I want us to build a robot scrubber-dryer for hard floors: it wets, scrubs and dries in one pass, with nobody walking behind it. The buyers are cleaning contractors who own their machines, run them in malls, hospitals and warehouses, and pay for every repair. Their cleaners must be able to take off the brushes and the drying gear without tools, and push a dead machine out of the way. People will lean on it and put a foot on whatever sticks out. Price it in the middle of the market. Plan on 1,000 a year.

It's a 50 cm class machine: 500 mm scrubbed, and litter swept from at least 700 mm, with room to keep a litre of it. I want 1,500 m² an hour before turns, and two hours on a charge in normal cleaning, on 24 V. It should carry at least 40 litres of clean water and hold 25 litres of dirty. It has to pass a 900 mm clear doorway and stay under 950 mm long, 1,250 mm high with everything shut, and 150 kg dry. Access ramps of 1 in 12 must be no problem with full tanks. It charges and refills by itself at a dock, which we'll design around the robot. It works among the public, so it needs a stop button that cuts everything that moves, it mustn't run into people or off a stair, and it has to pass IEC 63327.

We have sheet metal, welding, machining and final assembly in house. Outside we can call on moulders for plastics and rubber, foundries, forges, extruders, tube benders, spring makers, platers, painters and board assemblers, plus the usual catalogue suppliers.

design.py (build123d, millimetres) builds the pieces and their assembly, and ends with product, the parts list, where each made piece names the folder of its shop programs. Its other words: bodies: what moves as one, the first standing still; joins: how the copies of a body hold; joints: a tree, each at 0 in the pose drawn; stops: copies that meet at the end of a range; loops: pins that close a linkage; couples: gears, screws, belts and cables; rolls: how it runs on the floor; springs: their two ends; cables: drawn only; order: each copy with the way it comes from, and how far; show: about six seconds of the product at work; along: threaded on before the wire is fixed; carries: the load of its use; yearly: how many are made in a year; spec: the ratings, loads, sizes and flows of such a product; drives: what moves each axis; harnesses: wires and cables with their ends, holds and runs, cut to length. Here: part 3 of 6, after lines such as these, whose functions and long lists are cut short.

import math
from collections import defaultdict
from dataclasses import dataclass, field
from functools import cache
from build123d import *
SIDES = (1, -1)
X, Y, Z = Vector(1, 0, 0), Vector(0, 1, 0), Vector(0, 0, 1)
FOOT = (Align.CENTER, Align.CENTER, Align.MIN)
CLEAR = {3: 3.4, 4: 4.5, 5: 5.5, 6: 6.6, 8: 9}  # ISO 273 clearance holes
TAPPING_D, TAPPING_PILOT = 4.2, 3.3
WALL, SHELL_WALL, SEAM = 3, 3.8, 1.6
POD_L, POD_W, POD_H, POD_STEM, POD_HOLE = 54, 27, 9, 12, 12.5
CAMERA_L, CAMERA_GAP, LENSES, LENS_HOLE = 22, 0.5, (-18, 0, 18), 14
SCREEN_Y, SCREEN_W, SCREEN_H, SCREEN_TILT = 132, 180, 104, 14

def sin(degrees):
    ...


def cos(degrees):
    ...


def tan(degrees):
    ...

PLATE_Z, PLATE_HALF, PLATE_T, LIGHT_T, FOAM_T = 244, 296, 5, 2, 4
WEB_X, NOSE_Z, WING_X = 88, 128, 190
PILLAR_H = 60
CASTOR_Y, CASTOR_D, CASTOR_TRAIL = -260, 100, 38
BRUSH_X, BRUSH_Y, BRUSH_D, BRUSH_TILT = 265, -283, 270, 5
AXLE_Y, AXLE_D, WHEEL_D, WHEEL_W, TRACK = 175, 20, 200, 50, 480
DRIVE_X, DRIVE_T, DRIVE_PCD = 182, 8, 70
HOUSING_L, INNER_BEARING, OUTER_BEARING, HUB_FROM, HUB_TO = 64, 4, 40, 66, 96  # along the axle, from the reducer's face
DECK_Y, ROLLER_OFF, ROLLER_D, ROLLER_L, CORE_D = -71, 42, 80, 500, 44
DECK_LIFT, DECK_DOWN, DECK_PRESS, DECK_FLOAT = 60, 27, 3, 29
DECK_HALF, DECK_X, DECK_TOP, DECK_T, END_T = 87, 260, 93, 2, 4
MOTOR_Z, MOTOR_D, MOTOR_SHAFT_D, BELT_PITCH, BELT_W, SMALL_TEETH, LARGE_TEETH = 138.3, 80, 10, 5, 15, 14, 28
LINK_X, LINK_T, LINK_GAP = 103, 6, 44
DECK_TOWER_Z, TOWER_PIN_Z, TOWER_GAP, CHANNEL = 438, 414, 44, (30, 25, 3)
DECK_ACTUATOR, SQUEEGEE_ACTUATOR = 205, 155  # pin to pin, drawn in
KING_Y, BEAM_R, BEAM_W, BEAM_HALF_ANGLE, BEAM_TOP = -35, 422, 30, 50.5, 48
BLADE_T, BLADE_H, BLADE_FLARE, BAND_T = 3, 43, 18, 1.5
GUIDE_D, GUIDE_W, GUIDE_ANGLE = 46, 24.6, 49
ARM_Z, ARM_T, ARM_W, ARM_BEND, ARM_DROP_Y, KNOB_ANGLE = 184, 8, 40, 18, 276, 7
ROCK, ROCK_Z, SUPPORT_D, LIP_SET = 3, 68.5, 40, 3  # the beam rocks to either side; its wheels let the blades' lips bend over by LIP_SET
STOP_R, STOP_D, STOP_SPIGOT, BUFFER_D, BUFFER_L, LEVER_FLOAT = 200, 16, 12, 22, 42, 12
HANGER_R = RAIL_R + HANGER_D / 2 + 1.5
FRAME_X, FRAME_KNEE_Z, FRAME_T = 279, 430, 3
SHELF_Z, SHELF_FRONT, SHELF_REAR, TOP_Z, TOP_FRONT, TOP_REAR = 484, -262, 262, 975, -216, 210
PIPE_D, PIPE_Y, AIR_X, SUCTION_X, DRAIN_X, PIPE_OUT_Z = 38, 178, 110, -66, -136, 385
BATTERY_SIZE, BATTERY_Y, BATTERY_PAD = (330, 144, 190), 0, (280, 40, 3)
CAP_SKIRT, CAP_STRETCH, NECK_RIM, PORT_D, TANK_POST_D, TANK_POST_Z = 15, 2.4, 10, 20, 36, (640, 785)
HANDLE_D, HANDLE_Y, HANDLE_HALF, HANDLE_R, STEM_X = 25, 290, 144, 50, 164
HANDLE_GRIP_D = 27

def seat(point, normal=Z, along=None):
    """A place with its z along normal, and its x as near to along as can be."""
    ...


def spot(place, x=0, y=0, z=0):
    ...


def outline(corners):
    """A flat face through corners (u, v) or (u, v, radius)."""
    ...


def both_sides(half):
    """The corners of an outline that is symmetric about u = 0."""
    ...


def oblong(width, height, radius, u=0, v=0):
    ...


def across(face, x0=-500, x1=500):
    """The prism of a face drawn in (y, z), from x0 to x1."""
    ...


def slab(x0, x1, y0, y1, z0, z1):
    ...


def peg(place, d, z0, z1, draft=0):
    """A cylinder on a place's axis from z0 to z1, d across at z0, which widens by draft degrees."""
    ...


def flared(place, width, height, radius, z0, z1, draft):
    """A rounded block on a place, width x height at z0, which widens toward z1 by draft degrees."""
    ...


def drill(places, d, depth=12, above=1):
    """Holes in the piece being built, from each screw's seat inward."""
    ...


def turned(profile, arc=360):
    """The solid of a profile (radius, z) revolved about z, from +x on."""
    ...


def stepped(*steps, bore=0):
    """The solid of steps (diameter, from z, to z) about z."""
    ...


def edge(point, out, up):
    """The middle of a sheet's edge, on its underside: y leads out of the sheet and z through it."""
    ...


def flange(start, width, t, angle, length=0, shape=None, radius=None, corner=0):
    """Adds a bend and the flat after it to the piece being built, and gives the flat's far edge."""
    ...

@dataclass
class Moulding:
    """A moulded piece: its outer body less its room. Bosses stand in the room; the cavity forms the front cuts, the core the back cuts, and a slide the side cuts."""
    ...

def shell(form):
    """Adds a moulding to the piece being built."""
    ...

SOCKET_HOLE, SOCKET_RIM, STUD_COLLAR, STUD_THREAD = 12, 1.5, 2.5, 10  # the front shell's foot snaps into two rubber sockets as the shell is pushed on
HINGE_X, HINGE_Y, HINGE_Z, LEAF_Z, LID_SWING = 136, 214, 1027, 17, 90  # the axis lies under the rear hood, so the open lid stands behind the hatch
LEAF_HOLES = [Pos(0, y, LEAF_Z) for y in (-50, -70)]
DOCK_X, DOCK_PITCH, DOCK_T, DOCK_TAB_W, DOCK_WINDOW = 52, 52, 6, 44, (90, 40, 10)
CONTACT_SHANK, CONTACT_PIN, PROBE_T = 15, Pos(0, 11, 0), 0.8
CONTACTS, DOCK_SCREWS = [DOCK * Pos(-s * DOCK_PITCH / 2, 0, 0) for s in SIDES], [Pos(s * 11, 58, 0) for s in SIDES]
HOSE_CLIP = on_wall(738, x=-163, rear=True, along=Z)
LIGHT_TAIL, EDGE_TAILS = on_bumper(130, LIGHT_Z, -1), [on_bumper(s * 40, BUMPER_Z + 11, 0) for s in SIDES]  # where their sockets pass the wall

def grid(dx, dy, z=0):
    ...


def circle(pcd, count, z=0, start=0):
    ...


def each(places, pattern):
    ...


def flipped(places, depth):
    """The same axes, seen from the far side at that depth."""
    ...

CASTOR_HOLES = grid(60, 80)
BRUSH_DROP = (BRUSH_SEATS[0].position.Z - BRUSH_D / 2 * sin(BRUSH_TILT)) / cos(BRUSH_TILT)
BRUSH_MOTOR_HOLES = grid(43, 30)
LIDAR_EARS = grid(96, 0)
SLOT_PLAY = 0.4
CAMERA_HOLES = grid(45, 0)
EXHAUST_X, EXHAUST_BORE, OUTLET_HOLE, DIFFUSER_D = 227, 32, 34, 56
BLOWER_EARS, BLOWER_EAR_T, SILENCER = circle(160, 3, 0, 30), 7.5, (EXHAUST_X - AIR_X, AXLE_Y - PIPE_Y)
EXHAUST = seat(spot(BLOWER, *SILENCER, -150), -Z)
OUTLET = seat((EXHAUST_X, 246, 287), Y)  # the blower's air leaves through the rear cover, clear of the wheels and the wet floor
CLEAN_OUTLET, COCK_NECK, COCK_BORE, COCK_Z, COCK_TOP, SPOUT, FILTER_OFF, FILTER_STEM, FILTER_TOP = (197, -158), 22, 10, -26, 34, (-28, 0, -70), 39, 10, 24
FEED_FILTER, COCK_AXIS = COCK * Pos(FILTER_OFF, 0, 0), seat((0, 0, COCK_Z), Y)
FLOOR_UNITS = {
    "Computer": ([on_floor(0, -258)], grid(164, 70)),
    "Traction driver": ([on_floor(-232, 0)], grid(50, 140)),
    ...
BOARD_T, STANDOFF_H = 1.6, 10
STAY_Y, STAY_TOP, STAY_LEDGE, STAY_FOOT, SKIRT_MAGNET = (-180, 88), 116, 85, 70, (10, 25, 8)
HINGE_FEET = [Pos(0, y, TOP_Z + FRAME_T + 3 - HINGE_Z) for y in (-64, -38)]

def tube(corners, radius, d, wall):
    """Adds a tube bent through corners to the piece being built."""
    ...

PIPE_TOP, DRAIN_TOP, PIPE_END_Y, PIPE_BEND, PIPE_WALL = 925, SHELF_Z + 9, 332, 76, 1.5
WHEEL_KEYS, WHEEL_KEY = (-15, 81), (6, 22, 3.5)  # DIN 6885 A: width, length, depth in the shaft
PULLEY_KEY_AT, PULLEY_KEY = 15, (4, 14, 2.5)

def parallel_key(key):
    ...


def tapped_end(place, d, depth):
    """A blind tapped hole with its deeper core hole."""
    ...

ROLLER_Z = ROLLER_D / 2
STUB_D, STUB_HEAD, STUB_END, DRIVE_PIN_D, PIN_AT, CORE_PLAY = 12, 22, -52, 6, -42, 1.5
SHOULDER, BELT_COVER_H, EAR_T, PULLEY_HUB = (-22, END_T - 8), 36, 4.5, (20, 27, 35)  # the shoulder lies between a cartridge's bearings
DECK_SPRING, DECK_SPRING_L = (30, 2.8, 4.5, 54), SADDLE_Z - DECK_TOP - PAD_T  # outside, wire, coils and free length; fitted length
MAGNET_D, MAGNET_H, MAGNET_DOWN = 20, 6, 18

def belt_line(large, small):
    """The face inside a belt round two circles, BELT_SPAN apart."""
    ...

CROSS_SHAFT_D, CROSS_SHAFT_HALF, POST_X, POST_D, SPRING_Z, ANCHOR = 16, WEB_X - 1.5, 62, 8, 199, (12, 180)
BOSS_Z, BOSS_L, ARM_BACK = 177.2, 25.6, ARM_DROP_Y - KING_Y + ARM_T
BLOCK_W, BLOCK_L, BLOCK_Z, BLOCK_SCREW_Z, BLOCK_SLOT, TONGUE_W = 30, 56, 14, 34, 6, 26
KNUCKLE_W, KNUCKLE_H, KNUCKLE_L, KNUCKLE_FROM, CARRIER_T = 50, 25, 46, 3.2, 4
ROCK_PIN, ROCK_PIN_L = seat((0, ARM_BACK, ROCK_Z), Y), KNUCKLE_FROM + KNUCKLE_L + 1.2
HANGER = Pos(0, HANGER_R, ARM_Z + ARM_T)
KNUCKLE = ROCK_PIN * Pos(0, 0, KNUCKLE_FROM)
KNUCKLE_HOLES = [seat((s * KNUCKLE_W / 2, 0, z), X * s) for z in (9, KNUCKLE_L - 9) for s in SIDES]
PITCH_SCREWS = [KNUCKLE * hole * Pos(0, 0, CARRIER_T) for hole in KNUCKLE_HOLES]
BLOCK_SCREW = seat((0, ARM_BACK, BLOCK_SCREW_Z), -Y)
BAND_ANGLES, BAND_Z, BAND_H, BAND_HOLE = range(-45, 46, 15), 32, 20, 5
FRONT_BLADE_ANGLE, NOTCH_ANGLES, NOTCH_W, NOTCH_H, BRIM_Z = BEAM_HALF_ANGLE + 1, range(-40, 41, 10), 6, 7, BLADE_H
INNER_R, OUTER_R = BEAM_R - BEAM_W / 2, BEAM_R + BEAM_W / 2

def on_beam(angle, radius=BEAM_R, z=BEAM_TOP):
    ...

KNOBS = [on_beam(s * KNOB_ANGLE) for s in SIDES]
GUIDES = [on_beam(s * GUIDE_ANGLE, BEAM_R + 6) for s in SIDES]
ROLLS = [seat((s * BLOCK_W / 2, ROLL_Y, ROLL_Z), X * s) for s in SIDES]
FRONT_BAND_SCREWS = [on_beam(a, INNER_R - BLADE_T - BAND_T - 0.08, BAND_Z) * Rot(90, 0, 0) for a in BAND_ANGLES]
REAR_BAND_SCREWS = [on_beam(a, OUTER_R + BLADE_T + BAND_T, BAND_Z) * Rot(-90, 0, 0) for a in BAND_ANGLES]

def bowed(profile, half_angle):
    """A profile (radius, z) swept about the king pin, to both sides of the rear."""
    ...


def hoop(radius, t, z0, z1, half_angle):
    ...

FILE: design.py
def make_squeegee_arm():
    """It ends in a slotted tongue, on which the wheel block is set for height. The shoulders above it stop the beam's rocking."""
    with BuildPart() as arm:
        knee, bent = ARM_BACK - ARM_T - ARM_BEND, ARM_Z - ARM_BEND
        with BuildSketch(Plane.XY.offset(ARM_Z)):
            swell = [(ARM_W / 2, STOP_R + 8, 10), (30, HANGER_R - 7, 10), (30, HANGER_R + 12, 40), (ARM_W / 2, knee - 12, 40)]
            add(outline(both_sides([(24, -24, 20), (24, 24), (ARM_W / 2, 60), *swell, (ARM_W / 2, knee)])))
            Circle(14.1, mode=Mode.SUBTRACT)
        extrude(amount=ARM_T)
        shoulder = bent - ROCK_Z + (ROCK_Z - BEAM_TOP - CARRIER_T - ARM_W / 2 * sin(ROCK)) / cos(ROCK)
        drop = outline(both_sides([(ARM_W / 2, 0), (ARM_W / 2, shoulder), (TONGUE_W / 2, shoulder), (TONGUE_W / 2, bent - BLOCK_Z - 4, 5)]))
        flange(edge((0, knee, ARM_Z), Y, Z), ARM_W, ARM_T, -90, shape=drop, radius=ARM_BEND)
        with BuildSketch(Plane(BLOCK_SCREW)):
            SlotCenterToCenter(BLOCK_SLOT, CLEAR[8], 90)
        extrude(amount=ARM_T, mode=Mode.SUBTRACT)
        drill([ROCK_PIN, HANGER], STOP_SPIGOT + 0.2, ARM_T + 1)
        drill([Pos(s * ANCHOR[0], ANCHOR[1], ARM_Z + ARM_T) for s in SIDES], 5)
    return arm.part


def make_rock_pin():
    with BuildPart() as pin:
        add(turned([(0, -6), (6, -6), (6, 0), (12, 0), (12, 2), (7.98, 2), (7.98, ROCK_PIN_L - 0.8), (7.5, ROCK_PIN_L), (0, ROCK_PIN_L)]))
        tapped_end(Pos(0, 0, ROCK_PIN_L), 6, 13)
    return pin.part


def make_knuckle():
    with BuildPart() as knuckle:
        Box(KNUCKLE_W, KNUCKLE_H, KNUCKLE_L, align=FOOT)
        Hole(9)
        for hole in KNUCKLE_HOLES:
            tapped_end(hole, 6, 10)
    return knuckle.part


def make_beam_carrier():
    """Its fork holds the beam in slots that are open to the rear, so that a snagged beam pulls out from under its knobs. The wide holes in its ears set the beam's pitch."""
    with BuildPart() as carrier:
        half, notch, ear_y = KNUCKLE_W / 2 - CARRIER_T, TONGUE_W / 2 + 1.5, spot(KNUCKLE, z=KNUCKLE_L / 2).Y
        with BuildSketch(Plane.XY.offset(BEAM_TOP)):
            add(outline(both_sides([(notch, ARM_BACK + 2), (notch, ARM_BACK - ARM_T), (half, ARM_BACK - ARM_T), (half, BEAM_R - 46, 4), (68, BEAM_R - 20, 10), (68, BEAM_R + 10, 5), (24, BEAM_R + 10, 4), (24, BEAM_R - 24, 20)])))
            with Locations(*((knob.position.X, knob.position.Y + 10) for knob in KNOBS)):
                SlotCenterToCenter(20, CLEAR[8], 90, mode=Mode.SUBTRACT)
        extrude(amount=CARRIER_T)
        for s in SIDES:
            flange(edge((s * half, ear_y, BEAM_TOP), X * s, Z), KNUCKLE_L, CARRIER_T, 90, 22, corner=5)
        drill(PITCH_SCREWS[:2], CLEAR[6], CARRIER_T)
        drill(PITCH_SCREWS[2:], 7, CARRIER_T)
    return carrier.part


def make_wheel_block():
    with BuildPart() as block:
        add(slab(-BLOCK_W / 2, BLOCK_W / 2, ARM_BACK, ARM_BACK + BLOCK_L, BLOCK_Z, BLOCK_Z + BLOCK_W))
        drill(ROLLS[:1], 6, BLOCK_W + 1)
        tapped_end(BLOCK_SCREW, 8, 14)
    return block.part


def beam_form():
    """A cast channel, open downward, with a brim over the blades and the hose's spigot; it parts under the brim."""
    brim, lean = BRIM_Z, 12 * tan(1.5)
    upper = bowed([(INNER_R - 5, brim), (OUTER_R + 5, brim), (OUTER_R + 4.8, BEAM_TOP), (INNER_R - 4.8, BEAM_TOP)], BEAM_HALF_ANGLE + 0.3) + peg(on_beam(0), PIPE_D + 0.6, -1, 32, -1.5)
    lower = bowed([(INNER_R + lean, 20), (OUTER_R - lean, 20), (OUTER_R + lean, brim), (INNER_R - lean, brim)], BEAM_HALF_ANGLE)
    room = bowed([(INNER_R + 5.5, 19), (OUTER_R - 5.5, 19), (OUTER_R - 6.5, brim + 1), (INNER_R + 6.5, brim + 1)], GUIDE_ANGLE - 1)
    ends = [flared(on_beam(s * (BEAM_HALF_ANGLE + 1.35)), 20, 60, 1, -4, -30, 2) for s in SIDES]
    bosses = [flared(place, 16, 40, 1, -16, 0, 2) for place in KNOBS]
    return upper - peg(on_beam(0), 27, -6, 33, 1.5), lower.cut(room.cut(*bosses), *ends)


def make_squeegee_beam():
    with BuildPart() as beam:
        add(list(beam_form()))
        drill(KNOBS, 8, 17)
        drill(GUIDES, 6, 29)
        drill(FRONT_BAND_SCREWS + REAR_BAND_SCREWS, 4, 13)
    return beam.part


def make_front_blade():
    with BuildPart() as blade:
        add(hoop(INNER_R - BLADE_T, BLADE_T, 0, BLADE_H, FRONT_BLADE_ANGLE))
        drill(FRONT_BAND_SCREWS, BAND_HOLE)
        add([on_beam(a, INNER_R, 0) * slab(-NOTCH_W / 2, NOTCH_W / 2, -6, 2, -1, NOTCH_H) for a in NOTCH_ANGLES], mode=Mode.SUBTRACT)  # notches let the water in
    return blade.part


def rear_blade_form():
    """The wiping blade, with its lip trailing. A flap at each end reaches to the front blade and shuts the suction channel."""
    r, half = OUTER_R, BEAM_HALF_ANGLE + 2.5
    outer = bowed([(INNER_R, 0), (r + BLADE_T + BLADE_FLARE, 0), (r + BLADE_T + BLADE_FLARE, 1), (r + BLADE_T, 21), (r + BLADE_T, BLADE_H), (INNER_R, BLADE_H)], half)
    room = bowed([(INNER_R - 7, -1), (r + BLADE_FLARE + 1, -1), (r, 20), (r, BLADE_H + 1), (INNER_R - 3, BLADE_H + 1)], half + 1)
    flaps = [on_beam(s * (BEAM_HALF_ANGLE + 0.25), z=0) * slab(-BLADE_T / 2, BLADE_T / 2, -25, 45, -2, BLADE_H + 2) for s in SIDES]
    return Moulding(outer, room, front=[on_beam(a, r, BAND_Z) * slab(-2.5, 2.5, -2, 5, -2.5, 15) for a in BAND_ANGLES], bosses=flaps)


def make_rear_blade():
    with BuildPart() as blade:
        shell(rear_blade_form())
    return blade.part


def band(radius, screws):
    with BuildPart() as strip:
        add(hoop(radius, BAND_T, BAND_Z - BAND_H / 2, BAND_Z + BAND_H / 2, BEAM_HALF_ANGLE))
        drill(screws, BAND_HOLE)
    return strip.part


def make_front_band():
    return band(INNER_R - BLADE_T - BAND_T, FRONT_BAND_SCREWS)


def make_rear_band():
    return band(OUTER_R + BLADE_T, REAR_BAND_SCREWS)


# ======== Standard parts

PITCH = {3: 0.5, 4: 0.7, 5: 0.8, 6: 1, 8: 1.25, 12: 1, 22: 1}
LOCKED_M4, LOCKED_M5, LONG_M5, LOCKED_M6, LOCKED_M8 = (f"Screw {size}, thread lock" for size in ("M4x10", "M5x10", "M5x12", "M6x12", "M8x16"))  # pre-coated, for the frame, the deck and the shafts' ends
SCREWS = {  # standard, diameter, length, head's diameter and height, key
    "Screw M3x6": ("ISO7380", 3, 6, 5.7, 1.65, 2),
    "Screw M4x8": ("ISO7380", 4, 8, 7.6, 2.2, 2.5),
    "Screw M4x12": ("ISO7380", 4, 12, 7.6, 2.2, 2.5),
    LOCKED_M4: ("ISO7380", 4, 10, 7.6, 2.2, 2.5),
    LOCKED_M5: ("ISO7380", 5, 10, 9.5, 2.75, 3),
    LONG_M5: ("ISO7380", 5, 12, 9.5, 2.75, 3),
    "Screw M6x12": ("ISO7380", 6, 12, 10.5, 3.3, 4),
    LOCKED_M6: ("ISO7380", 6, 12, 10.5, 3.3, 4),
    "Screw M6x10": ("ISO4762", 6, 10, 10, 6, 5),  # its head is a side skirt's peg
    "Screw M6x25": ("ISO4762", 6, 25, 10, 6, 5),
    LOCKED_M8: ("ISO4762", 8, 16, 13, 8, 6),
    "Screw M8x20": ("ISO7380", 8, 20, 14, 4.4, 5),
    "Tapping screw": ("TAPPING", TAPPING_D, 13, 8, 3.4, 3),
    "Long tapping screw": ("TAPPING", TAPPING_D, 16, 8, 3.4, 3),
}


def hexagon(across_flats, z0, z1):
    corner = across_flats / 2 / cos(30)
    return Solid.extrude(Pos(0, 0, z0) * outline([(corner * cos(a), corner * sin(a)) for a in range(0, 360, 60)]), Z * (z1 - z0))


def make_screw(name):
    standard, d, length, head_d, head_h, key = SCREWS[name]
    crest = [(head_d / 2, head_h - 0.5), (head_d / 2 - 0.5, head_h)] if standard == "ISO4762" else [(head_d / 2, head_h * 0.3), (head_d * 0.26, head_h)]
    point = (0.4, 3.4) if standard == "TAPPING" else (d / 2 - 0.5, 0.5)
    with BuildPart() as screw:
        add(turned([(0, -length), (point[0], -length), (d / 2, point[1] - length), (d / 2, 0), (head_d / 2, 0), *crest, (0, head_h)]))
        add(hexagon(key, head_h * 0.45, head_h), mode=Mode.SUBTRACT)
    return screw.part


def round_part(*steps, bore=0):
    with BuildPart() as part:
        add(stepped(*steps, bore=bore))
    return part.part


def nut(d, across_flats, height):
    with BuildPart() as part:
        add(hexagon(across_flats, 0, height))
        Hole(d / 2)
    return part.part


def make_nut_m4():
    return nut(4, 7, 3.2)


def make_lock_nut_m4():
    return nut(4, 7, 5)


def make_lock_nut_m5():
    return nut(5, 8, 6.2)


def make_nut_m6():
    return nut(6, 10, 3.2)


def make_weld_nut_m4():
    return round_part((9, 0, 5), bore=4)


def make_weld_nut_m5():
    return round_part((10, 0, 6), bore=5)


def make_stud():
    return round_part((5, 0, 20))


def make_nut_m8():
    return nut(8, 13, 9.2)


def make_nut_m12():
    return nut(12, 18, 6)


def make_washer_m5():
    return round_part((15, 0, 1.2), bore=5.3)


def make_washer_m6():
    return round_part((22, 0, 2), bore=6.6)


def make_washer_m8():
    return round_part((28, 0, 3), bore=9)


def shoulder_screw(length, thread=11, d=6):
    """ISO 7379. Its origin is the end of the shoulder, where the thread begins."""
    with BuildPart() as screw:
        add(stepped((d, -thread, 0), (d + 1.97, 0, length), (1.5 * d + 4, length, length + 5.5)))
        add(hexagon(4, length + 2.5, length + 6), mode=Mode.SUBTRACT)
    return screw.part


def make_pivot_screw():
    return shoulder_screw(10)


def make_wheel_screw():
    return shoulder_screw(25)


def make_spring_screw():
    return shoulder_screw(DECK_SPRING_L + CHANNEL[2])


def make_spring_stop():
    return round_part((12, 0, DECK_SPRING_L - DECK_FLOAT), bore=8.2)


def make_pivot_bush():
    return round_part((15, -1, 0), (10, 0, LINK_T), bore=8.05)


def make_king_bush():
    return round_part((24, -1, 0), (18, 0, 11), bore=16.04)


def make_rod_pin():
    grip = CHANNEL[0]
    return round_part((15, -grip / 2 - 3, -grip / 2), (9.97, -grip / 2, grip / 2 + 0.2), (8, grip / 2 + 0.2, grip / 2 + 1.25), (9.97, grip / 2 + 1.25, grip / 2 + 4))


def make_tower_screw():
    return shoulder_screw(TOWER_GAP + 2 * FRAME_T, 13, 8)


def make_pin_clip():
    with BuildPart() as clip:
        add(stepped((16, 0, 1), bore=8))
        add(slab(0, 9, -3.2, 3.2, 0, 1), mode=Mode.SUBTRACT)
    return clip.part


def standoff(d, across_flats, height, stud):
    with BuildPart() as part:
        add([hexagon(across_flats, 0, height), peg(Pos(), d, 0, -stud)])
        drill([Pos(0, 0, height)], d, 2 * d)
    return part.part


def make_standoff():
    return standoff(3, 5.5, STANDOFF_H, 5)


def make_pillar():
    return standoff(5, 10, PILLAR_H, 6)


def make_lid_buffer():
    return round_part((5, -8, 0), (15, 0, 20))


def make_wheel_key():
    return parallel_key(WHEEL_KEY)


def make_pulley_key():
    return parallel_key(PULLEY_KEY)


def make_drive_pin():
    return round_part((6, 0, 32))


def bearing_ring(seat_d, land_d, width, play=0):
    """A ring of a ball bearing; the row of balls is a ridge on the inner ring"""
    with BuildPart() as part:
        land, a, b = land_d / 2 + play, width * 0.3 - play, width * 0.7 + play
        add(turned([(seat_d / 2, 0), (land, 0), (land, a), (land + width / 10, a), (land + width / 10, b), (land, b), (land, width), (seat_d / 2, width)]))
    return part.part


def make_axle_bearing_inner():
    return bearing_ring(20, 28.6, 14)


def make_axle_bearing_outer():
    return bearing_ring(47, 28.6, 14, 0.03)


def make_roller_bearing_inner():
    return bearing_ring(12, 17.1, 8)


def make_roller_bearing_outer():
    return bearing_ring(28, 17.1, 8, 0.03)


def make_axle_seal():
    with BuildPart() as seal:
        add(turned([(20, 0), (20, 7), (12.5, 7), (12.5, 2), (14, 2), (14, 5), (18, 5), (18, 0)]))
    return seal.part


def make_magnet():
    return round_part((4, -8, 0), (MAGNET_D, 0, MAGNET_H))


def make_skirt_magnet():
    with BuildPart() as magnet:
        Box(*SKIRT_MAGNET, align=FOOT)
        chamfer(magnet.edges(), 0.4)
    return magnet.part

def grommet(sheet, collar=2):
    return round_part((35, -sheet - 2, -sheet), (30, -sheet, 0), (35, 0, collar), bore=25)


def make_grommet():
    return grommet(PLATE_T)


def make_top_grommet():
    return grommet(FRAME_T + 0.3, 10)  # its collar keeps spilt water from the cables


def make_stud_socket():
    return round_part((14, -PLATE_T - SOCKET_RIM, -PLATE_T), (SOCKET_HOLE, -PLATE_T, 0), (17, 0, SOCKET_RIM), bore=6)


def make_ball_stud():
    with BuildPart() as stud:
        neck, r = STUD_COLLAR + PLATE_T + 2 * SOCKET_RIM, TAPPING_D / 2
        add([turned([(0, -STUD_THREAD), (1.2, -STUD_THREAD), (r, 1.5 - STUD_THREAD), (r, 0), (3, 0), (3, neck + 1), (0, neck + 1)]), hexagon(10, 0, STUD_COLLAR)])
        with Locations((0, 0, neck + 2.7)):
            Sphere(4)
    return stud.part


def make_pipe_seal():
    return round_part((52, -2, 0), (PIPE_D + 6.4, 0, 6), (PIPE_D + 7.4, 6, 9), bore=PIPE_D - 0.9)


def make_port_seal():
    return round_part((26, -2, 0), (PORT_D + 0.4, 0, 6), (PORT_D + 1.2, 6, 7), bore=15.6)


TIE_MOUNT_H = 5


def make_tie_mount():
    with BuildPart() as part:
        extrude(oblong(20, 20, 2), 1.5)
        add(slab(-4.5, 4.5, -4, 4, 1, TIE_MOUNT_H))
        add(slab(-2.5, 2.5, -5, 5, 1.5, 3.5), mode=Mode.SUBTRACT)
    return part.part


def make_swing_buffer():
    return round_part((BUFFER_D, 0, BUFFER_L), bore=STOP_D - 0.5)


def make_spring_anchor():
    return round_part((5, -7, 0), (8, 0, 6), (5, 6, 8), (8, 8, 10))


SPRING_SPAN = math.hypot(POST_X - ANCHOR[0], ANCHOR[1])


def make_centring_spring():
    with BuildPart() as spring:
        add(seat((0, 0, 0), X) * stepped((13, 14, SPRING_SPAN - 12), bore=9))  # the coils, as a tube
        add([slab(4.5, 15, -0.9, 0.9, -0.9, 0.9), slab(SPRING_SPAN - 13, SPRING_SPAN - 3, -0.9, 0.9, -0.9, 0.9)])
        add([slab(x, x + 1.8, 0, 5.5, -0.9, 0.9) for x in (14, SPRING_SPAN - 13.8)])
        add([stepped((12, -0.9, 0.9), bore=8), Pos(SPRING_SPAN, 0, 0) * stepped((9, -0.9, 0.9), bore=5)])  # open hooks, drawn as eyes
    return spring.part


def make_knob():
    with BuildPart() as knob:
        add(stepped((8, -16, 0), (18, 0, 13), (40, 13, 26)))
        drill(circle(46, 6, 26), 14, 13)
    return knob.part


def make_handle_plug():
    with BuildPart() as plug:
        add(turned([(0, -12), (HANDLE_D / 2 - 1.95, -12), (HANDLE_D / 2 - 1.95, 0), (HANDLE_D / 2, 0), (HANDLE_D / 2, 11, 10), (0, 11)]))
    return plug.part


def make_handle_grip():
    return round_part((HANDLE_GRIP_D, -HANDLE_HALF, HANDLE_HALF), bore=HANDLE_D)



PLUGS = {  # width, height, depth in the socket
    **{f"JST XH {n}": (2.5 * n + 2.3, 5.7, 5) for n in range(2, 7)}, **{f"JST PH {n}": (2 * n + 1.8, 4.5, 4.5) for n in range(2, 5)},
    "Mini-Fit 2x1": (9.6, 5.4, 9), "Mini-Fit 2x4": (18, 9.6, 9), "Micro-Fit 2x6": (18.9, 6.9, 6), "XT60": (15.5, 8.2, 8), "MR60": (19, 8, 8), "SB50": (35.5, 16, 15), "SB175": (54, 25, 22),
    "RJ45": (13.5, 13, 13), "USB-A": (16, 8, 12), "USB-C": (12, 6.5, 6.5),
}
STANDS_OUT = defaultdict(lambda: 3, fitting=14)
REARWARD = Vector(ROLLER_OFF, ROLLER_Z - MOTOR_Z).normalized()  # as a roller motor sees it
SOCKETS = {  # each socket's plug, its place on the unit's skin and its way out
    "Battery": {"load": ("SB175", (-90, -72, 150), -Y), "charge": ("SB50", (-165, 46, 172), -X), "signals": ("JST XH 6", (-34, 72, 126), Y), "bus": ("JST XH 3", (-165, 36, 89), -X)},
    "Computer": {"supply": ("Mini-Fit 2x1", (-62, 30, 44), Z), "bus": ("JST XH 3", (-62, 10, 44), Z), "audio": ("JST XH 2", (45, 25, 44), Z), "lidar": ("RJ45", (-35, 50, 35), Y),
                 **{f"usb {k}": ("USB-A", (24 * k - 52, 25, 44), Z) for k in (1, 2, 3)}},
    "Traction driver": {"supply": ("XT60", (0, -42, 32), Z), "bus": ("JST XH 3", (26, -20, 32), Z), "left phases": ("MR60", (-22, -12, 32), Z), "left feedback": ("Micro-Fit 2x6", (4, -12, 32), Z),
                        "right phases": ("MR60", (-22, 45, 32), Z), "right feedback": ("Micro-Fit 2x6", (4, 30, 32), Z), "inhibit": ("JST PH 2", (-26, -52, 32), Z), "bus out": ("JST XH 3", (4, 9, 32), Z)},
    "Roller driver": {"supply": ("XT60", (0, -50, 28), Z), "bus": ("JST XH 3", (26, -30, 28), Z), "left phases": ("MR60", (-18, -8, 28), Z), "left halls": ("JST XH 5", (-18, 12, 28), Z),
                      "right phases": ("MR60", (20, 8, 28), Z), "right halls": ("JST XH 5", (20, 28, 28), Z)},
    "Contactor": {"in": ("ring M6", (-8, -11, 52), Z), "out": ("ring M6", (-8, 11, 52), Z), "coil": ("JST XH 2", (20, 0, 52), Z)},
    "Blower": {"supply": ("XT60", (-29.7, -29.7, -105), -X - Y), "speed": ("JST XH 3", (-27, 0, -160), -Z)},
    "Drive motor": {"lead": ("lead", (38, 0, -112), X)},
    "Drive brake": {"lead": ("lead", (36, 0, -148), X)},
    "Release switch": {"lead": ("lead", (48, -19, 0), -Y)},
    "Drive encoder": {"lead": ("lead", (28, 0, -169), X)},
    "Roller motor": {"lead": ("lead", REARWARD * MOTOR_D / 2 - Z * 124, REARWARD)},
    "Brush motor": {"plug": ("JST XH 2", (0, -110, 24), -Y)},
    **dict.fromkeys(("Deck actuator", "Squeegee actuator"), {"plug": ("JST XH 5", (0, 42, -104), -Z)}),
    "Pump": {"plug": ("JST XH 2", (-40, 0, 49), Z), "in": ("fitting", (38, 11, 53), Z), "out": ("fitting", (38, -11, 53), Z)},
    "Dosing valve": {"plug": ("JST XH 2", (8, -15, 34), -Y), "in": ("fitting", (-9, 0, 46), Z), "out": ("fitting", (9, 0, 46), Z)},
    "Fill valve": {"plug": ("JST XH 2", (-6, 8, 46), Z), "in": ("fitting", (6, 15, 14), Y), "out": ("fitting", (6, -8, 46), Z)},
    "Contact thermistor": {"lead": ("lead", (0, 24, 2.8), Y)},
    "Inertial unit": {"plug": ("JST PH 4", (0, 0, 16), Z)},
    "Cliff sensor": {"plug": ("JST PH 3", (0, 0, 18), Z)},
    **dict.fromkeys(("Level sensor", "Level probe"), {"plug": ("JST PH 3", (0, 0, -24), -Z)}),
    "Ultrasonic sensor": {"plug": ("JST PH 3", (0, 0, -11), -Z)},
    "Speaker": {"plug": ("JST XH 2", (-22, -23, 24), Z)},
    "Lidar": {"plug": ("RJ45", (-10, 29, -8), Y)},
    "Depth camera": {"plug": ("USB-C", (-32, 0, 11), -X)},
    "Screen": {"plug": ("USB-C", (-30, -38, -11.5), -Y)},
    "Stop button body": {"plug": ("JST XH 4", (0, 0, -36), -Z)},
    "Key switch": {"plug": ("JST XH 2", (0, 0, -36), -Z)},
    "Light strip": {"plug": ("JST PH 2", spot(LIGHT_TAIL, z=4), Y)},
    "Contact edge": {name: ("JST PH 2", spot(tail, z=5), Y) for name, tail in zip(("plug", "stop"), EDGE_TAILS)},
}


def sockets(name):
    """Adds a unit's sockets, glands, studs and hose barbs to the piece being built."""
    for plug, point, out in SOCKETS[name].values():
        place, proud = seat(point, out), STANDS_OUT[plug]
        if plug in PLUGS:
            w, h, depth = PLUGS[plug]
            add(place * slab(-w / 2 - 1, w / 2 + 1, -h / 2 - 1, h / 2 + 1, -2, proud))
            add(place * slab(-w / 2, w / 2, -h / 2, h / 2, proud - depth, proud), mode=Mode.SUBTRACT)
            if h > 8:  # the contacts' carrier
                add(place * slab(-w / 4, w / 4, -1, 1, proud - depth, proud - 1))
        elif plug == "fitting":
            add(place * stepped((6.6, -2, proud), bore=4.5))
        elif plug == "lead":
            add(peg(place, 10, -2, proud))
        else:
            add([place * stepped((14, 0, proud), (6, proud, 12)), place * hexagon(10, proud + 1.5, proud + 6.5)])


def boxed(name, size, holes, fins=0):
    """A cased unit on a 3 mm foot plate."""
    reach = [max(side, 2 * max(abs(tuple(hole.position)[k]) for hole in holes) + 11) for k, side in enumerate(size[:2])]
    extrude(oblong(*reach, 4), 3)
    extrude(oblong(*size[:2], 4), size[2])
    for k in range(fins):
        add(Pos((k - (fins - 1) / 2) * 8, 0, size[2]) * slab(-2.5, 2.5, -size[1] / 2, 0, -6, 0), mode=Mode.SUBTRACT)
    drill(holes, CLEAR[4], 1, 4)
    sockets(name)


def make_drive_reducer():
    with BuildPart() as reducer:
        add(stepped((80, -60, 0), (46.95, 0, INNER_BEARING - 0.2)))
        add(stepped((38.2, -40, -35.9), (34.2, -35.9, 5)), mode=Mode.SUBTRACT)
        drill(circle(DRIVE_PCD, 4, 0, 45), 6)
    return reducer.part


def make_drive_motor():
    with BuildPart() as motor:
        add(stepped((80, -136, -128), (76, -128, -68), (80, -68, -60)))
        sockets("Drive motor")
    return motor.part


RELEASE_SEAT, RELEASE_THROW = (64, -142, -137), 25
RELEASES = [seat((s * (DRIVE_X + sum(RELEASE_SEAT[1:]) / 2), AXLE_Y, WHEEL_D / 2), -X, Y) for s in SIDES]


def make_drive_brake():
    with BuildPart() as brake:
        add(stepped((72, -160, RELEASE_SEAT[1]), RELEASE_SEAT, (72, RELEASE_SEAT[2], -136)))
        sockets("Drive brake")
    return brake.part


def make_brake_release():
    """Pressed down from under the rear skirt, its cam ring lifts the brake and latches, so that a dead robot can be pushed."""
    with BuildPart() as lever:
        d, z0, z1 = RELEASE_SEAT
        with BuildSketch():
            Circle(36)
            add(oblong(54, 14, 6, 56))
            Circle(d / 2 + 0.05, mode=Mode.SUBTRACT)
        extrude(amount=(z1 - z0) / 2, both=True)
        add(peg(Pos(76, 0, 0), 13, -14, 14))
    return lever.part


def make_release_switch():
    """The lever holds its plunger in only while the brake can close."""
    with BuildPart() as switch:
        add([slab(34, 56, -19, -8.5, -6, 6), peg(seat((50, -8.5, 0), Y), 3, 0, 1.5)])
        Cylinder(40, 12, mode=Mode.SUBTRACT)  # it sits on the motor's end shield
        sockets("Release switch")
    return switch.part


def make_drive_encoder():
    with BuildPart() as encoder:
        add(stepped((56, -177, -160)))
        sockets("Drive encoder")
    return encoder.part


def make_drive_output():
    with BuildPart() as output:
        add(stepped((38, -39.9, -36), (34, -36, 0)))
        drill([Pos()], 20, 32)
        add(slab(0, 12.8, -3, 3, -32, 0), mode=Mode.SUBTRACT)
    return output.part


WHEEL_FROM = TRACK / 2 - WHEEL_W / 2 - DRIVE_X


def make_wheel_centre():
    with BuildPart() as wheel:
        near, far = WHEEL_FROM, WHEEL_FROM + WHEEL_W
        add(turned([(10, HUB_FROM), (78, HUB_FROM, 5), (80, near), (85, near), (85, far), (80, far), (78, HUB_FROM + 8, 4), (22, HUB_FROM + 8, 5), (20, HUB_TO), (10, HUB_TO)]))
        add(slab(0, 12.8, -3, 3, HUB_FROM, HUB_TO), mode=Mode.SUBTRACT)
    return wheel.part


def make_tyre():
    with BuildPart() as tyre:
        add(turned([(85, WHEEL_FROM), (WHEEL_D / 2, WHEEL_FROM, 6), (WHEEL_D / 2, WHEEL_FROM + WHEEL_W, 6), (85, WHEEL_FROM + WHEEL_W)]))
    return tyre.part


CASTOR_AXLE = seat((0, CASTOR_TRAIL, CASTOR_D / 2 - NOSE_Z), X)


def make_castor_plate():
    with BuildPart() as plate:
        extrude(oblong(85, 100, 7), -3)
        add(stepped((18, -18.6, -15.6), (12, -15.6, -7.9), (54, -7.9, -3)))
        drill(CASTOR_HOLES, CLEAR[8])
    return plate.part


def make_castor_fork():
    with BuildPart() as fork:
        y, z = CASTOR_TRAIL, CASTOR_D / 2 - NOSE_Z
        add(across(outline([(-32, -13), (32, -13), (y + 15, z - 12, 10), (y - 10, z - 12, 8), (-32, -23)]), -24.5, 24.5))
        add(slab(-22, 22, -50, 70, -120, -15.5), mode=Mode.SUBTRACT)
        add([stepped((62, -13, -8)), peg(CASTOR_AXLE, 10, -30, 30), *(CASTOR_AXLE * hexagon(16, s * 24.5, s * 31) for s in SIDES)])
        drill([Pos()], 12.2, 20)
    return fork.part


def make_castor_wheel():
    with BuildPart() as wheel:
        half = [(5.1, 21.8), (11, 21.8), (11, 7), (34, 7), (36, 16), (CASTOR_D / 2, 16, 5)]
        add(turned(half + [(r, -z, *rest) for r, z, *rest in half[::-1]]))
    return wheel.part


def small_wheel(d):
    with BuildPart() as wheel:
        add(turned([(4.05, 0), (8, 0), (8, 3), (d / 2, 3, 4), (d / 2, GUIDE_W, 4), (d / 2 - 7, GUIDE_W), (d / 2 - 8, GUIDE_W - 2), (8, GUIDE_W - 2), (8, GUIDE_W), (4.05, GUIDE_W)]))
    return wheel.part


def make_guide_wheel():
    return small_wheel(GUIDE_D)


def make_support_wheel():
    return small_wheel(SUPPORT_D)


def make_roller_motor():
    with BuildPart() as motor:
        add(stepped((MOTOR_D, -130, -118), (MOTOR_D - 3, -118, -12), (MOTOR_D, -12, 0), (22, 0, 2)))
        drill([Pos()], MOTOR_SHAFT_D + 0.1, 100, 3)
        drill(circle(38, 4, 0, 45), 4, 8)
        sockets("Roller motor")
    return motor.part


def flatted(d, z0, z1, flat_from, flat_to):
    """A shaft with a flat, 1 mm deep."""
    return peg(Pos(), d, z0, z1) - slab(d / 2 - 1, d, -d, d, flat_from, flat_to)


def make_roller_motor_shaft():
    with BuildPart() as shaft:
        add(flatted(MOTOR_SHAFT_D, -99.9, PULLEY_HUB[2], 8, 40))
    return shaft.part


def pulley_radius(teeth):
    return teeth * BELT_PITCH / (2 * math.pi) - 0.57


SET_SCREW = seat((PULLEY_HUB[0] / 2, 0, sum(PULLEY_HUB[1:]) / 2), X)  # in the hub, beside the belt; its tip bears on the shaft's flat


def make_set_screw():
    with BuildPart() as screw:
        add(turned([(0, -6), (1.5, -6), (2, -5.5), (2, 0), (0, 0)]))
        add(hexagon(2, -2.3, 0), mode=Mode.SUBTRACT)
    return screw.part


def make_motor_pulley():
    with BuildPart() as pulley:
        d = 2 * pulley_radius(SMALL_TEETH)
        add(stepped((27, 8, 9.5), (d, 9.5, 25.5), (27, 25.5, 27), PULLEY_HUB))
        drill(circle(d - 1, SMALL_TEETH, 25.5), 3, 16, 0)
        add(flatted(MOTOR_SHAFT_D + 0.02, 7, 40, 7, 40), mode=Mode.SUBTRACT)
        drill([SET_SCREW], 4, 6.5, 3)
    return pulley.part


def make_roller_pulley():
    with BuildPart() as pulley:
        d = 2 * pulley_radius(LARGE_TEETH)
        add(stepped((16.8, END_T, 9), (d, 9, 26), (24, 26, 27), bore=12))
        drill(circle(d - 1, LARGE_TEETH, 26), 3, 17, 0)
        add(slab(0, 7.7, -2, 2, 0, 28), mode=Mode.SUBTRACT)
    return pulley.part


def make_belt():
    with BuildPart() as belt:
        large, small = pulley_radius(LARGE_TEETH), pulley_radius(SMALL_TEETH)
        extrude(Pos(0, 0, 10) * (belt_line(large + 1.7, small + 1.7) - belt_line(large, small)), BELT_W, Z)  # without its teeth
    return belt.part


def make_roller_core():
    with BuildPart() as core:
        Cylinder(CORE_D / 2, ROLLER_L)
        Cylinder(10, ROLLER_L, mode=Mode.SUBTRACT)
        for s in SIDES:
            end = seat((0, 0, s * ROLLER_L / 2), Z * s)
            drill([end], 38, 26)
            drill([end], STUB_HEAD + 0.2, ROLLER_L / 2 - DECK_X - STUB_END + CORE_PLAY)  # the turning stubs keep the core off the cartridges
            add(end * slab(-17, 17, -3.1, 3.1, -42, 0), mode=Mode.SUBTRACT)
    return core.part


def make_roller_bristles():
    with BuildPart() as bristles:
        with BuildSketch():
            Circle(ROLLER_D / 2)
            Circle(CORE_D / 2, mode=Mode.SUBTRACT)
            with PolarLocations(ROLLER_D / 2 - 6, 18):
                Rectangle(18, 4, mode=Mode.SUBTRACT)
        extrude(amount=ROLLER_L / 2, both=True)  # rows of tufts as stiff vanes
    return bristles.part


def actuator(name, drawn_in):
    """It hangs from its rear pin, along x at the origin, with the motor toward +y."""
    with BuildPart() as housing:
        extrude(Pos(0, 19, -44) * oblong(42, 82, 20), 30)
        add([peg(seat((0, 0, 0), X), 22, 2 * SLOT_PLAY - TOWER_GAP / 2, TOWER_GAP / 2 - 2 * SLOT_PLAY), slab(-16, 16, -9, 9, -15, 0)])
        add([peg(Pos(), 33, -44, 18 - drawn_in), peg(Pos(0, 38, 0), 36, -44, -104)])
        drill([seat((0, 0, 0), X)], 10.1, 30, 30)
        add(peg(Pos(), 20.2, -42, -drawn_in), mode=Mode.SUBTRACT)
        sockets(name)
    return housing.part


def actuator_rod(drawn_in):
    with BuildPart() as rod:
        add(turned([(0, -9), (6, -9), (10, -5), (10, drawn_in - 44), (0, drawn_in - 44)]))
        drill([seat((0, 0, 0), X)], 10.1, 30, 30)
    return rod.part


def make_deck_actuator():
    return actuator("Deck actuator", DECK_ACTUATOR)


def make_deck_actuator_rod():
    return actuator_rod(DECK_ACTUATOR)


def make_squeegee_actuator():
    return actuator("Squeegee actuator", SQUEEGEE_ACTUATOR)


def make_squeegee_actuator_rod():
    return actuator_rod(SQUEEGEE_ACTUATOR)


BRUSH_HUB_Z = 27  # the shaft's end above the bristles' tips
BRUSH_HEX, BRUSH_HEX_L, CLIP_AT, CLIP_BARB = 10, 14, 21, 0.5  # a hexagon drives the brush, and four fingers of its hub snap into a groove, so it pulls off by hand


def make_brush_motor():
    with BuildPart() as motor:
        extrude(oblong(56, 50, 10), 46)
        add([peg(Pos(), 26, 0, -45), peg(seat((0, -20, 24), -Y), 42, 0, 90)])
        add(peg(Pos(), 12.1, 30, -46), mode=Mode.SUBTRACT)
        drill(flipped(BRUSH_MOTOR_HOLES, 0), 5, 9)
        sockets("Brush motor")
    return motor.part


def make_brush_motor_shaft():
    with BuildPart() as shaft:
        end = BRUSH_HUB_Z - BRUSH_DROP
        neck, groove, floor = end + BRUSH_HEX_L, end + CLIP_AT, 5.9 - CLIP_BARB
        add([hexagon(BRUSH_HEX, end, neck), turned([(0, neck), (5.8, neck), (6, neck + 1), (6, groove), (floor, groove + 0.6), (floor, groove + 4), (6, groove + 4.6), (6, 29.9), (0, 29.9)])])
        add(turned([(4.5, end), (7, end), (7, end + 4)]), mode=Mode.SUBTRACT)
    return shaft.part


def make_side_brush_hub():
    with BuildPart() as hub:
        neck, barb = BRUSH_HUB_Z + BRUSH_HEX_L - 0.5, BRUSH_HUB_Z + CLIP_AT
        fingers = [(7.6, neck), (7.6, barb + 4), (6.3, barb + 4), (6 - CLIP_BARB, barb + 2), (6 - CLIP_BARB, barb + 0.6), (6.05, barb), (6.05, neck)]
        add(turned([(0, BRUSH_HUB_Z - 3), (52, BRUSH_HUB_Z - 3), (52, 34), (15, 37), (14, neck), *fingers, (0, neck)]))
        add([hexagon(BRUSH_HEX + 0.1, BRUSH_HUB_Z, neck), *(Rot(0, 0, turn) * slab(-9, 9, -2, 2, neck, barb + 5) for turn in (0, 90))], mode=Mode.SUBTRACT)
    return hub.part


def make_side_brush_bristles():
    with BuildPart() as bristles:
        tip = BRUSH_D / 2
        add(turned([(52, 24), (tip - 22, 0), (tip, 0), (tip - 2, 4), (52, 34)]))  # tufts as stiff fingers, bent as the floor presses them; free, they hang 15 lower
        with BuildSketch():
            with PolarLocations(0, 60):
                add(outline([(72, 0), (tip + 2, -1.8), (tip + 2, 1.8)]))
        extrude(amount=40, mode=Mode.SUBTRACT)
    return bristles.part


def make_battery():
    with BuildPart() as battery:
        Box(*BATTERY_SIZE, align=FOOT)
        fillet(battery.edges(), 5)
        sockets("Battery")
    return battery.part


def floor_unit(name, size, fins=0):
    with BuildPart() as unit:
        boxed(name, size, FLOOR_UNITS[name][1], fins)
    return unit.part


def make_computer():
    return floor_unit("Computer", (150, 100, 44), 17)


def make_traction_driver():
    return floor_unit("Traction driver", (72, 128, 32))


def make_roller_driver():
    return floor_unit("Roller driver", (72, 128, 28))


def make_contactor():
    return floor_unit("Contactor", (62, 46, 52))


def make_inertial_unit():
    return floor_unit("Inertial unit", (32, 32, 16))


def make_pump():
    with BuildPart() as pump:
        add([peg(seat((0, 0, 30), X), 38, -55, 21), Pos(38, 0, 30) * Rot(0, 90, 0) * flared(Pos(), 46, 40, 4, -18, 18, 0)])
        boxed("Pump", (56, 30, 14), FLOOR_UNITS["Pump"][1])
    return pump.part


def make_dosing_valve():
    return floor_unit("Dosing valve", (32, 30, 46))


def make_fill_valve():
    return floor_unit("Fill valve", (32, 30, 46))


def make_cliff_sensor():
    with BuildPart() as sensor:
        boxed("Cliff sensor", (26, 24, 18), grid(38, 0))
        drill([Rot(180, 0, 0)], 12, 2)
    return sensor.part


def make_speaker():
    with BuildPart() as speaker:
        boxed("Speaker", (58, 58, 24), grid(72, 0))
        add(peg(Pos(), 20, 18, 25, 62), mode=Mode.SUBTRACT)
    return speaker.part


def make_lidar():
    with BuildPart() as lidar:
        extrude(Pos(0, 0, -22) * oblong(58, 58, 8), 40)
        extrude(oblong(110, 16, 6), 3)
        add(stepped((54, 18, 32), (50, 32, 47), (52, 47, 50)))
        drill(LIDAR_EARS, CLEAR[5], 1, 4)
        sockets("Lidar")
    return lidar.part


def make_depth_camera():
    with BuildPart() as camera:
        extrude(oblong(64, 24, 8), CAMERA_L)
        drill([Pos(x, 0, CAMERA_L) for x in LENSES], 9, 1)
        drill(flipped(CAMERA_HOLES, 0), 3, 6)
        sockets("Depth camera")
    return camera.part


def make_ultrasonic_sensor():
    with BuildPart() as sensor:
        extrude(Pos(0, 0, 2) * oblong(POD_L, POD_W, POD_W / 2 - 0.5), POD_H)
        fillet(sensor.edges().group_by(Axis.Z)[-1], 1.5)
        add([place * stepped((20, -1.5, 1), bore=17) for place in grid(25, 0, POD_H + 2)], mode=Mode.SUBTRACT)
        add(peg(Pos(), POD_STEM, 2, -11))
        sockets("Ultrasonic sensor")
    return sensor.part


def make_screen():
    with BuildPart() as screen:
        extrude(oblong(SCREEN_W, SCREEN_H, 6), 3)
        extrude(oblong(SCREEN_W - 22, SCREEN_H - 28, 4), -16)
        sockets("Screen")
    return screen.part


def make_stop_button_body():
    with BuildPart() as button:
        add(stepped((20, -36, -16), (22, -16, 0), (28, 0, 9)))
        drill([Pos(0, 0, 9)], 14.2, 14)
        sockets("Stop button body")
    return button.part


def make_stop_button_head():
    with BuildPart() as button:
        add(turned([(0, 0), (7, 0), (7, 18), (18, 18), (18, 26, 4), (0, 28)]))
    return button.part


def make_key_switch():
    with BuildPart() as switch:
        add(stepped((20, -36, -16), (22, -16, 0), (30, 0, 9)))
        drill([Pos(0, 0, 9)], 19.2, 8)
        sockets("Key switch")
    return switch.part


def make_switch_key():
    with BuildPart() as key:
        add([stepped((19, 1.1, 10)), slab(-4, 4, -1, 1, 10, 20), across(oblong(2, 22, 0.5, 0, 29), -11, 11)])
    return key.part


def make_panel_nut():
    return nut(22, 26, 4)


GOOSENECK, GOOSENECK_R = seat((0, 0, 0), -X, (0, -cos(70), -sin(70))), (27, 32)  # the leaf's bow passes round the rear hood's edge


def make_hinge_stand():
    with BuildPart() as stand:
        foot = HINGE_FEET[0].position.Z
        extrude(Pos(0, -51, foot) * oblong(24, 42, 4), -3)
        leg = outline([(-58, foot), (-40, foot), (3, -4), (0, 5.5), (-15, 11.5)])
        add([across(leg, s * 7.2, s * 12) for s in SIDES] + [peg(seat((0, 0, 0), X * s), 12, 7.2, 12) for s in SIDES])
        add([peg(seat((0, 0, 0), X), 6, -8, 8), GOOSENECK * Rot(0, 0, LID_SWING) * slab(8, 16, 2.5, 5.2, -8, 8)])  # the leaf's arm meets this web
        drill(HINGE_FEET, CLEAR[4], 4, 0)
    return stand.part


def make_hinge_leaf():
    with BuildPart() as leaf:
        inner, outer = GOOSENECK_R
        add([peg(seat((0, 0, 0), X), 12, -7, 7), GOOSENECK * slab(0, outer - 0.5, -2.5, 2.5, -7, 7)])
        add([GOOSENECK * turned([(inner, -7), (outer, -7), (outer, 7), (inner, 7)], 102), slab(-7, 7, -77, -23, LEAF_Z - 3, LEAF_Z)])
        drill([seat((0, 0, 0), X)], 6, 8, 8)
        drill(LEAF_HOLES, CLEAR[4])
    return leaf.part


def make_blower():
    with BuildPart() as blower:
        add(turned([(0, -160), (42, -160, 8), (42, -85), (70, -75, 6), (70, -3, 8), (0, -3)]))
        add([ear * slab(-16, 6, -7, 7, -BLOWER_EAR_T, -3) + peg(ear, 12, -3, 0) for ear in BLOWER_EARS])
        horn = seat((*SILENCER, -46), (-3, 1, 0))
        add([peg(horn, 34, 4, 90), Pos(*SILENCER) * stepped((PIPE_D, -150, -126), (48, -126, -22))])  # outlet horn and silencer
        drill([Pos()], PIPE_D + 1, 56)
        for passage in (peg(Pos(), 124, -30, -64), peg(horn, 28, 2, 90), peg(Pos(*SILENCER), 34, -28, -151)):
            add(passage, mode=Mode.SUBTRACT)
        drill(BLOWER_EARS, CLEAR[5], BLOWER_EAR_T)
        sockets("Blower")
    return blower.part


def make_exhaust_hose():
    with BuildPart() as hose:
        r, mouth = EXHAUST_BORE / 2, spot(EXHAUST.inverse() * OUTLET, z=-WALL - 3)
        add(turned([(PIPE_D / 2 - 0.4, -22), (23, -22), (23, 3), (PIPE_D / 2 + 0.5, 6), (r, 6), (r, 0), (PIPE_D / 2 - 0.4, 0)]))
        tube([(0, 0, 6), (0, 0, mouth.Z), mouth], 36, PIPE_D, PIPE_D / 2 - r)
    return hose.part


def make_exhaust_diffuser():
    with BuildPart() as diffuser:
        r, neck, rim = EXHAUST_BORE / 2, OUTLET_HOLE / 2 - 0.1, DIFFUSER_D / 2
        spigot = [(r - 1.5, -26), (r - 0.5, -26), (neck, -23), (neck, -WALL - 3), (neck + 0.6, -WALL - 0.1), (neck, -WALL - 0.1), (neck, 0)]
        add(turned([*spigot, (20, 0), (rim, 16), (rim, 22, 2), (0, 22), (0, 20), (rim - 2, 20), (rim - 2, 16), (r - 1.5, -2)]))
        drill([Pos(0, 0, 22), *(hole for k in (1, 2, 3) for hole in circle(15 * k, 6 * k, 22))], 6, 3)
    return diffuser.part


BASKET_TURN, FLOAT_TURN = 110, 15


def pipe_head(facing):
    """A hood on a standpipe's end, with a cage that hangs beside the pipe. The two cages are slotted only on their far sides, so the air turns twice and drops its spray."""
    extrude(Pos(-25, 0, -12) * oblong(96, 46, 22.5), 34)
    add(peg(Pos(-50, 0, 0), 46, -12, -100))
    extrude(Pos(-25, 0, 0) * oblong(86, 36, 17.5), 19, mode=Mode.SUBTRACT)
    add(stepped((PIPE_D + 2, 0, 1.5), bore=PIPE_D - 2 * PIPE_WALL))  # it rests on the pipe's end
    add([peg(Pos(), PIPE_D + 0.4, 0, -13), peg(Pos(), PIPE_D + 4, -3, -13), peg(Pos(-50, 0, 0), 30, 1, -15), peg(Pos(-50, 0, 0), 41, -14, -97)], mode=Mode.SUBTRACT)
    add([Pos(-50, 0, 0) * Rot(0, 0, facing + a) * slab(0, 24, -3.2, 3.2, -90, -17) for a in range(-75, 76, 25)], mode=Mode.SUBTRACT)


def make_socket_seal():
    return round_part((PIPE_D + 4.3, -12, -3), bore=PIPE_D - 0.8)


def make_float_cage():
    with BuildPart() as cage:
        pipe_head(-FLOAT_TURN)
    return cage.part


def make_float_ball():
    with BuildPart() as ball:
        Sphere(19)
    return ball.part


def make_debris_basket():
    with BuildPart() as basket:
        pipe_head(200 - BASKET_TURN)
        drill(each([Pos(-50, 0, -96)], circle(24, 6)), 6)
    return basket.part


BARBED_STEM = (16, -2, 7), (16.6, 7, 9)


def make_tank_fitting():
    return round_part((12.6, -24, -6), (24, -6, -2), *BARBED_STEM, bore=COCK_BORE)


def make_solution_cock():
    """The tank's hose enters from above; one branch leads to the filter, the other to the drain spout."""
    with BuildPart() as cock:
        branch, spout = seat((0, 0, COCK_Z), X), Pos(SPOUT)
        add([stepped((18, COCK_Z, -3), (28, -3, 0), (COCK_NECK, 0, 14), (12.6, 14, COCK_TOP)), peg(COCK_AXIS, 30, -14, 14)])
        add([peg(branch, 17, SPOUT[0] - 8, 22), peg(spout, 14, 0, COCK_Z - SPOUT[2])])
        add(COCK_AXIS * stepped((20.1, -11.1, 11.1), (8.1, 11.1, 15)), mode=Mode.SUBTRACT)
        for passage in (peg(Pos(), COCK_BORE, COCK_Z, COCK_TOP), branch * stepped((COCK_BORE + 0.5, SPOUT[0] - 6, 13), (12, 13, 22)), peg(spout, COCK_BORE, 0, COCK_Z - SPOUT[2])):
            add(passage, mode=Mode.SUBTRACT)
    return cock.part


def make_cock_handle():
    """With its plug, whose angled port joins the tank to the filter as drawn."""
    with BuildPart() as handle:
        add(COCK_AXIS * stepped((20, -11, 11), (8, 11, 15)))
        extrude(COCK_AXIS * Pos(0, 0, 14.5) * oblong(42, 10, 4), 12)
        add([peg(Pos(), COCK_BORE, COCK_Z - 3, 0), peg(seat((0, 0, COCK_Z), X), COCK_BORE + 0.5, -3, 11)], mode=Mode.SUBTRACT)
    return handle.part


def make_filter_head():
    with BuildPart() as head:
        inlet = seat((0, 0, COCK_Z), -X)
        add([stepped((32, COCK_Z - 12, COCK_Z + 12), (FILTER_STEM, COCK_Z + 12, 8), (6.6, 8, FILTER_TOP)), peg(inlet, 12.06, 0, FILTER_OFF - 13)])
        add([stepped((24, COCK_Z - 12, COCK_Z + 8), (4.5, COCK_Z + 8, FILTER_TOP)), peg(inlet, 8, 0, FILTER_OFF)], mode=Mode.SUBTRACT)
    return head.part


def make_filter_bowl():
    with BuildPart() as bowl:
        rim, foot = COCK_Z - 12, COCK_Z - 54
        add(turned([(0, foot), (15, foot, 7), (15, rim), (12, rim), (12, foot + 3, 4), (0, foot + 3)]))  # without its thread and mesh
    return bowl.part


OUTLET_HOSE_D, OUTLET_HOSE_ENDS, EAR_CLIP_IN = 18, (16, SHELF_Z - PLATE_Z - 7), 8  # above the cock's seat


def make_outlet_hose():
    return round_part((OUTLET_HOSE_D, *OUTLET_HOSE_ENDS), bore=12)


def make_ear_clip():
    with BuildPart() as clip:
        r = OUTLET_HOSE_D / 2
        add([stepped((OUTLET_HOSE_D + 1.2, -3.5, 3.5), bore=OUTLET_HOSE_D), slab(-3, 3, r + 0.2, r + 3.5, -3.5, 3.5)])
    return clip.part


ELBOW_END = seat((0, 24, -18), Y)


def make_tank_elbow():
    with BuildPart() as elbow:
        add([stepped((12, -24, -6), (24, -6, -2), *BARBED_STEM), peg(ELBOW_END, 6.6, 0, -24)])
        add([peg(Pos(), 6, -21, 10), peg(ELBOW_END, 4.5, 1, -24)], mode=Mode.SUBTRACT)
    return elbow.part


def level_gauge(name, *rod):
    with BuildPart() as sensor:
        add(stepped((14, -24, -18), (24, -18, -2), *BARBED_STEM, *rod))
        sockets(name)
    return sensor.part


def make_level_sensor():
    return level_gauge("Level sensor")


def make_level_probe():
    return level_gauge("Level probe", (10, 9, 420))  # capacitive, so the tank's vacuum does not sway it


def make_filter_seat():
    return round_part((6.6, -24, -6), (24, -6, -2), *BARBED_STEM, (14, 9, 34), bore=4.5)


def make_recycling_filter():
    """It stands in the recovery tank, and is drawn out through the hatch by its rod."""
    with BuildPart() as cartridge:
        add(stepped((24, 9, 40), (50, 40, 250), (8, 250, 420), (18, 420, 432)))
        add(stepped((13.96, 9, 36), (10, 36, 44), (28, 44, 244)), mode=Mode.SUBTRACT)
    return cartridge.part


def make_relief_valve():
    with BuildPart() as valve:
        add(stepped((32, -20, -2), *BARBED_STEM))
        drill(flipped(circle(20, 6), 20), 6, 4)
    return valve.part


def make_fill_port():
    return round_part((6.6, -24, -12), (POD_STEM, -12, 0), (26, 0, 12), bore=4.5)


def make_charge_contact():
    """Its own nut holds it in the block, and a pin keeps it from turning. The cable's lug is screwed straight onto the end of its shank."""
    with BuildPart() as contact:
        add(turned([(0, -CONTACT_SHANK), (5.5, -CONTACT_SHANK), (6, 0.5 - CONTACT_SHANK), (6, 0), (15, 0), (15, 14), (13, 16), (0, 16)]))
        tapped_end(seat((0, 0, -CONTACT_SHANK), -Z), 6, 13)
        drill(flipped([CONTACT_PIN], 0), 3, 7)
    return contact.part


def make_contact_block():
    """It insulates the charging contacts, bears their heat and leads the dock's push into the chassis."""
    with BuildPart() as block:
        half, height, foot = DOCK_WINDOW[0] / 2 + 5, DOCK_WINDOW[1] / 2 + 6, DOCK_SCREWS[0].position.Y + 12
        with BuildSketch():
            add(outline(both_sides([(half, -height, 6), (half, height, 6), (DOCK_TAB_W / 2, height + 10, 10), (DOCK_TAB_W / 2, foot, 5)])))
        extrude(amount=-DOCK_T)
        drill(grid(DOCK_PITCH, 0), POD_HOLE)
        drill(each(grid(DOCK_PITCH, 0), [CONTACT_PIN]), CLEAR[3])
        drill(DOCK_SCREWS, CLEAR[5])
    return block.part


def make_contact_thermistor():
    with BuildPart() as probe:
        add([stepped((20, 0, PROBE_T), bore=12.4), slab(-3, 3, 8, 16, 0, PROBE_T)])
        add(peg(seat(*SOCKETS["Contact thermistor"]["lead"][1:]), 5, -11, STANDS_OUT["lead"]))
    return probe.part


def make_contact_pin():
    return round_part((3, 0, 8))


def make_spring_washer():
    return round_part((14, 0, 1.5), bore=6.4)  # pressed flat


CUFF = Pos(spot(HOSE_CLIP, z=50))
MOUTH = Pos(-90, 305, 905)  # above the full tank's level


def make_hose_clip():
    with BuildPart() as clip:
        add([HOSE_CLIP * slab(-14, 14, -14, 14, 0, 26), peg(CUFF, 64, -16, 16)])
        add([peg(CUFF, 46, -20, 20), CUFF * slab(-22.5, 22.5, 0, 40, -20, 20), peg(HOSE_CLIP, 9, 4, 40), peg(HOSE_CLIP, CLEAR[4], -1, 5)], mode=Mode.SUBTRACT)
    return clip.part


def make_drain_hose():
    with BuildPart() as hose:
        start = seat((DRAIN_X, PIPE_END_Y, PIPE_OUT_Z), Y)
        tube([start.position, spot(start, z=48), spot(start, 0, -100, 40), spot(CUFF, z=-60), spot(CUFF, z=-20)], 38, 36, 3)
        tube([spot(CUFF, z=25), spot(CUFF, z=50), spot(MOUTH, z=-55), spot(MOUTH, z=-20)], 38, 36, 3)
        add([start * stepped((46, -24, 0), bore=PIPE_D), start * stepped((46, 0, 3), bore=30), CUFF * stepped((46, -20, 25), bore=30), MOUTH * stepped((46, -20, 40), bore=30)])
    return hose.part


def make_drain_cap():
    with BuildPart() as cap:
        add(turned([(22.4, 17), (28, 17), (27, 56, 6), (0, 56), (0, 40), (22.4, 40)]))
        drill(circle(58, 10, 52), 6, 30, 6)
    return cap.part


def make_hose_cuff():
    with BuildPart() as cuff:
        add(turned([(PIPE_D / 2 - 0.3, -22), (23, -22), (23, 8), (16, 8), (16, 0), (PIPE_D / 2 - 0.3, 0)]))
    return cuff.part


def make_hose_clamp():
    with BuildPart() as clamp:
        add([stepped((47.6, -17, -8), bore=46), slab(-8, 8, -30, -23.2, -17, -8)])
    return clamp.part


def make_wing_clamp():
    """A hose clamp with a wing on its screw, so that it opens by hand."""
    with BuildPart() as clamp:
        add([stepped((47.6, -17, -8), bore=46), slab(-8, 8, -30, -23.2, -17, -8)])
        add([peg(seat((0, -26.6, -12.5), X), 5, 7, 17), slab(16, 26, -28.1, -25.1, -21.5, -3.5)])
    return clamp.part


def make_thumb_screw():
    return round_part((4, -8, 0), (8, 0, 6), (16, 6, 9.5))


def make_blade_screw():
    """Its low head clears the tyres, also when the beam rocks."""
    return round_part((4, -12, 0), (16, 0, 3.5))


# ======== Where each copy lies, what it moves with, what holds it, and the order in which it goes in

AT, BODIES, JOINS = defaultdict(list), defaultdict(list, frame=[]), []
HANDS = ("left", "right")
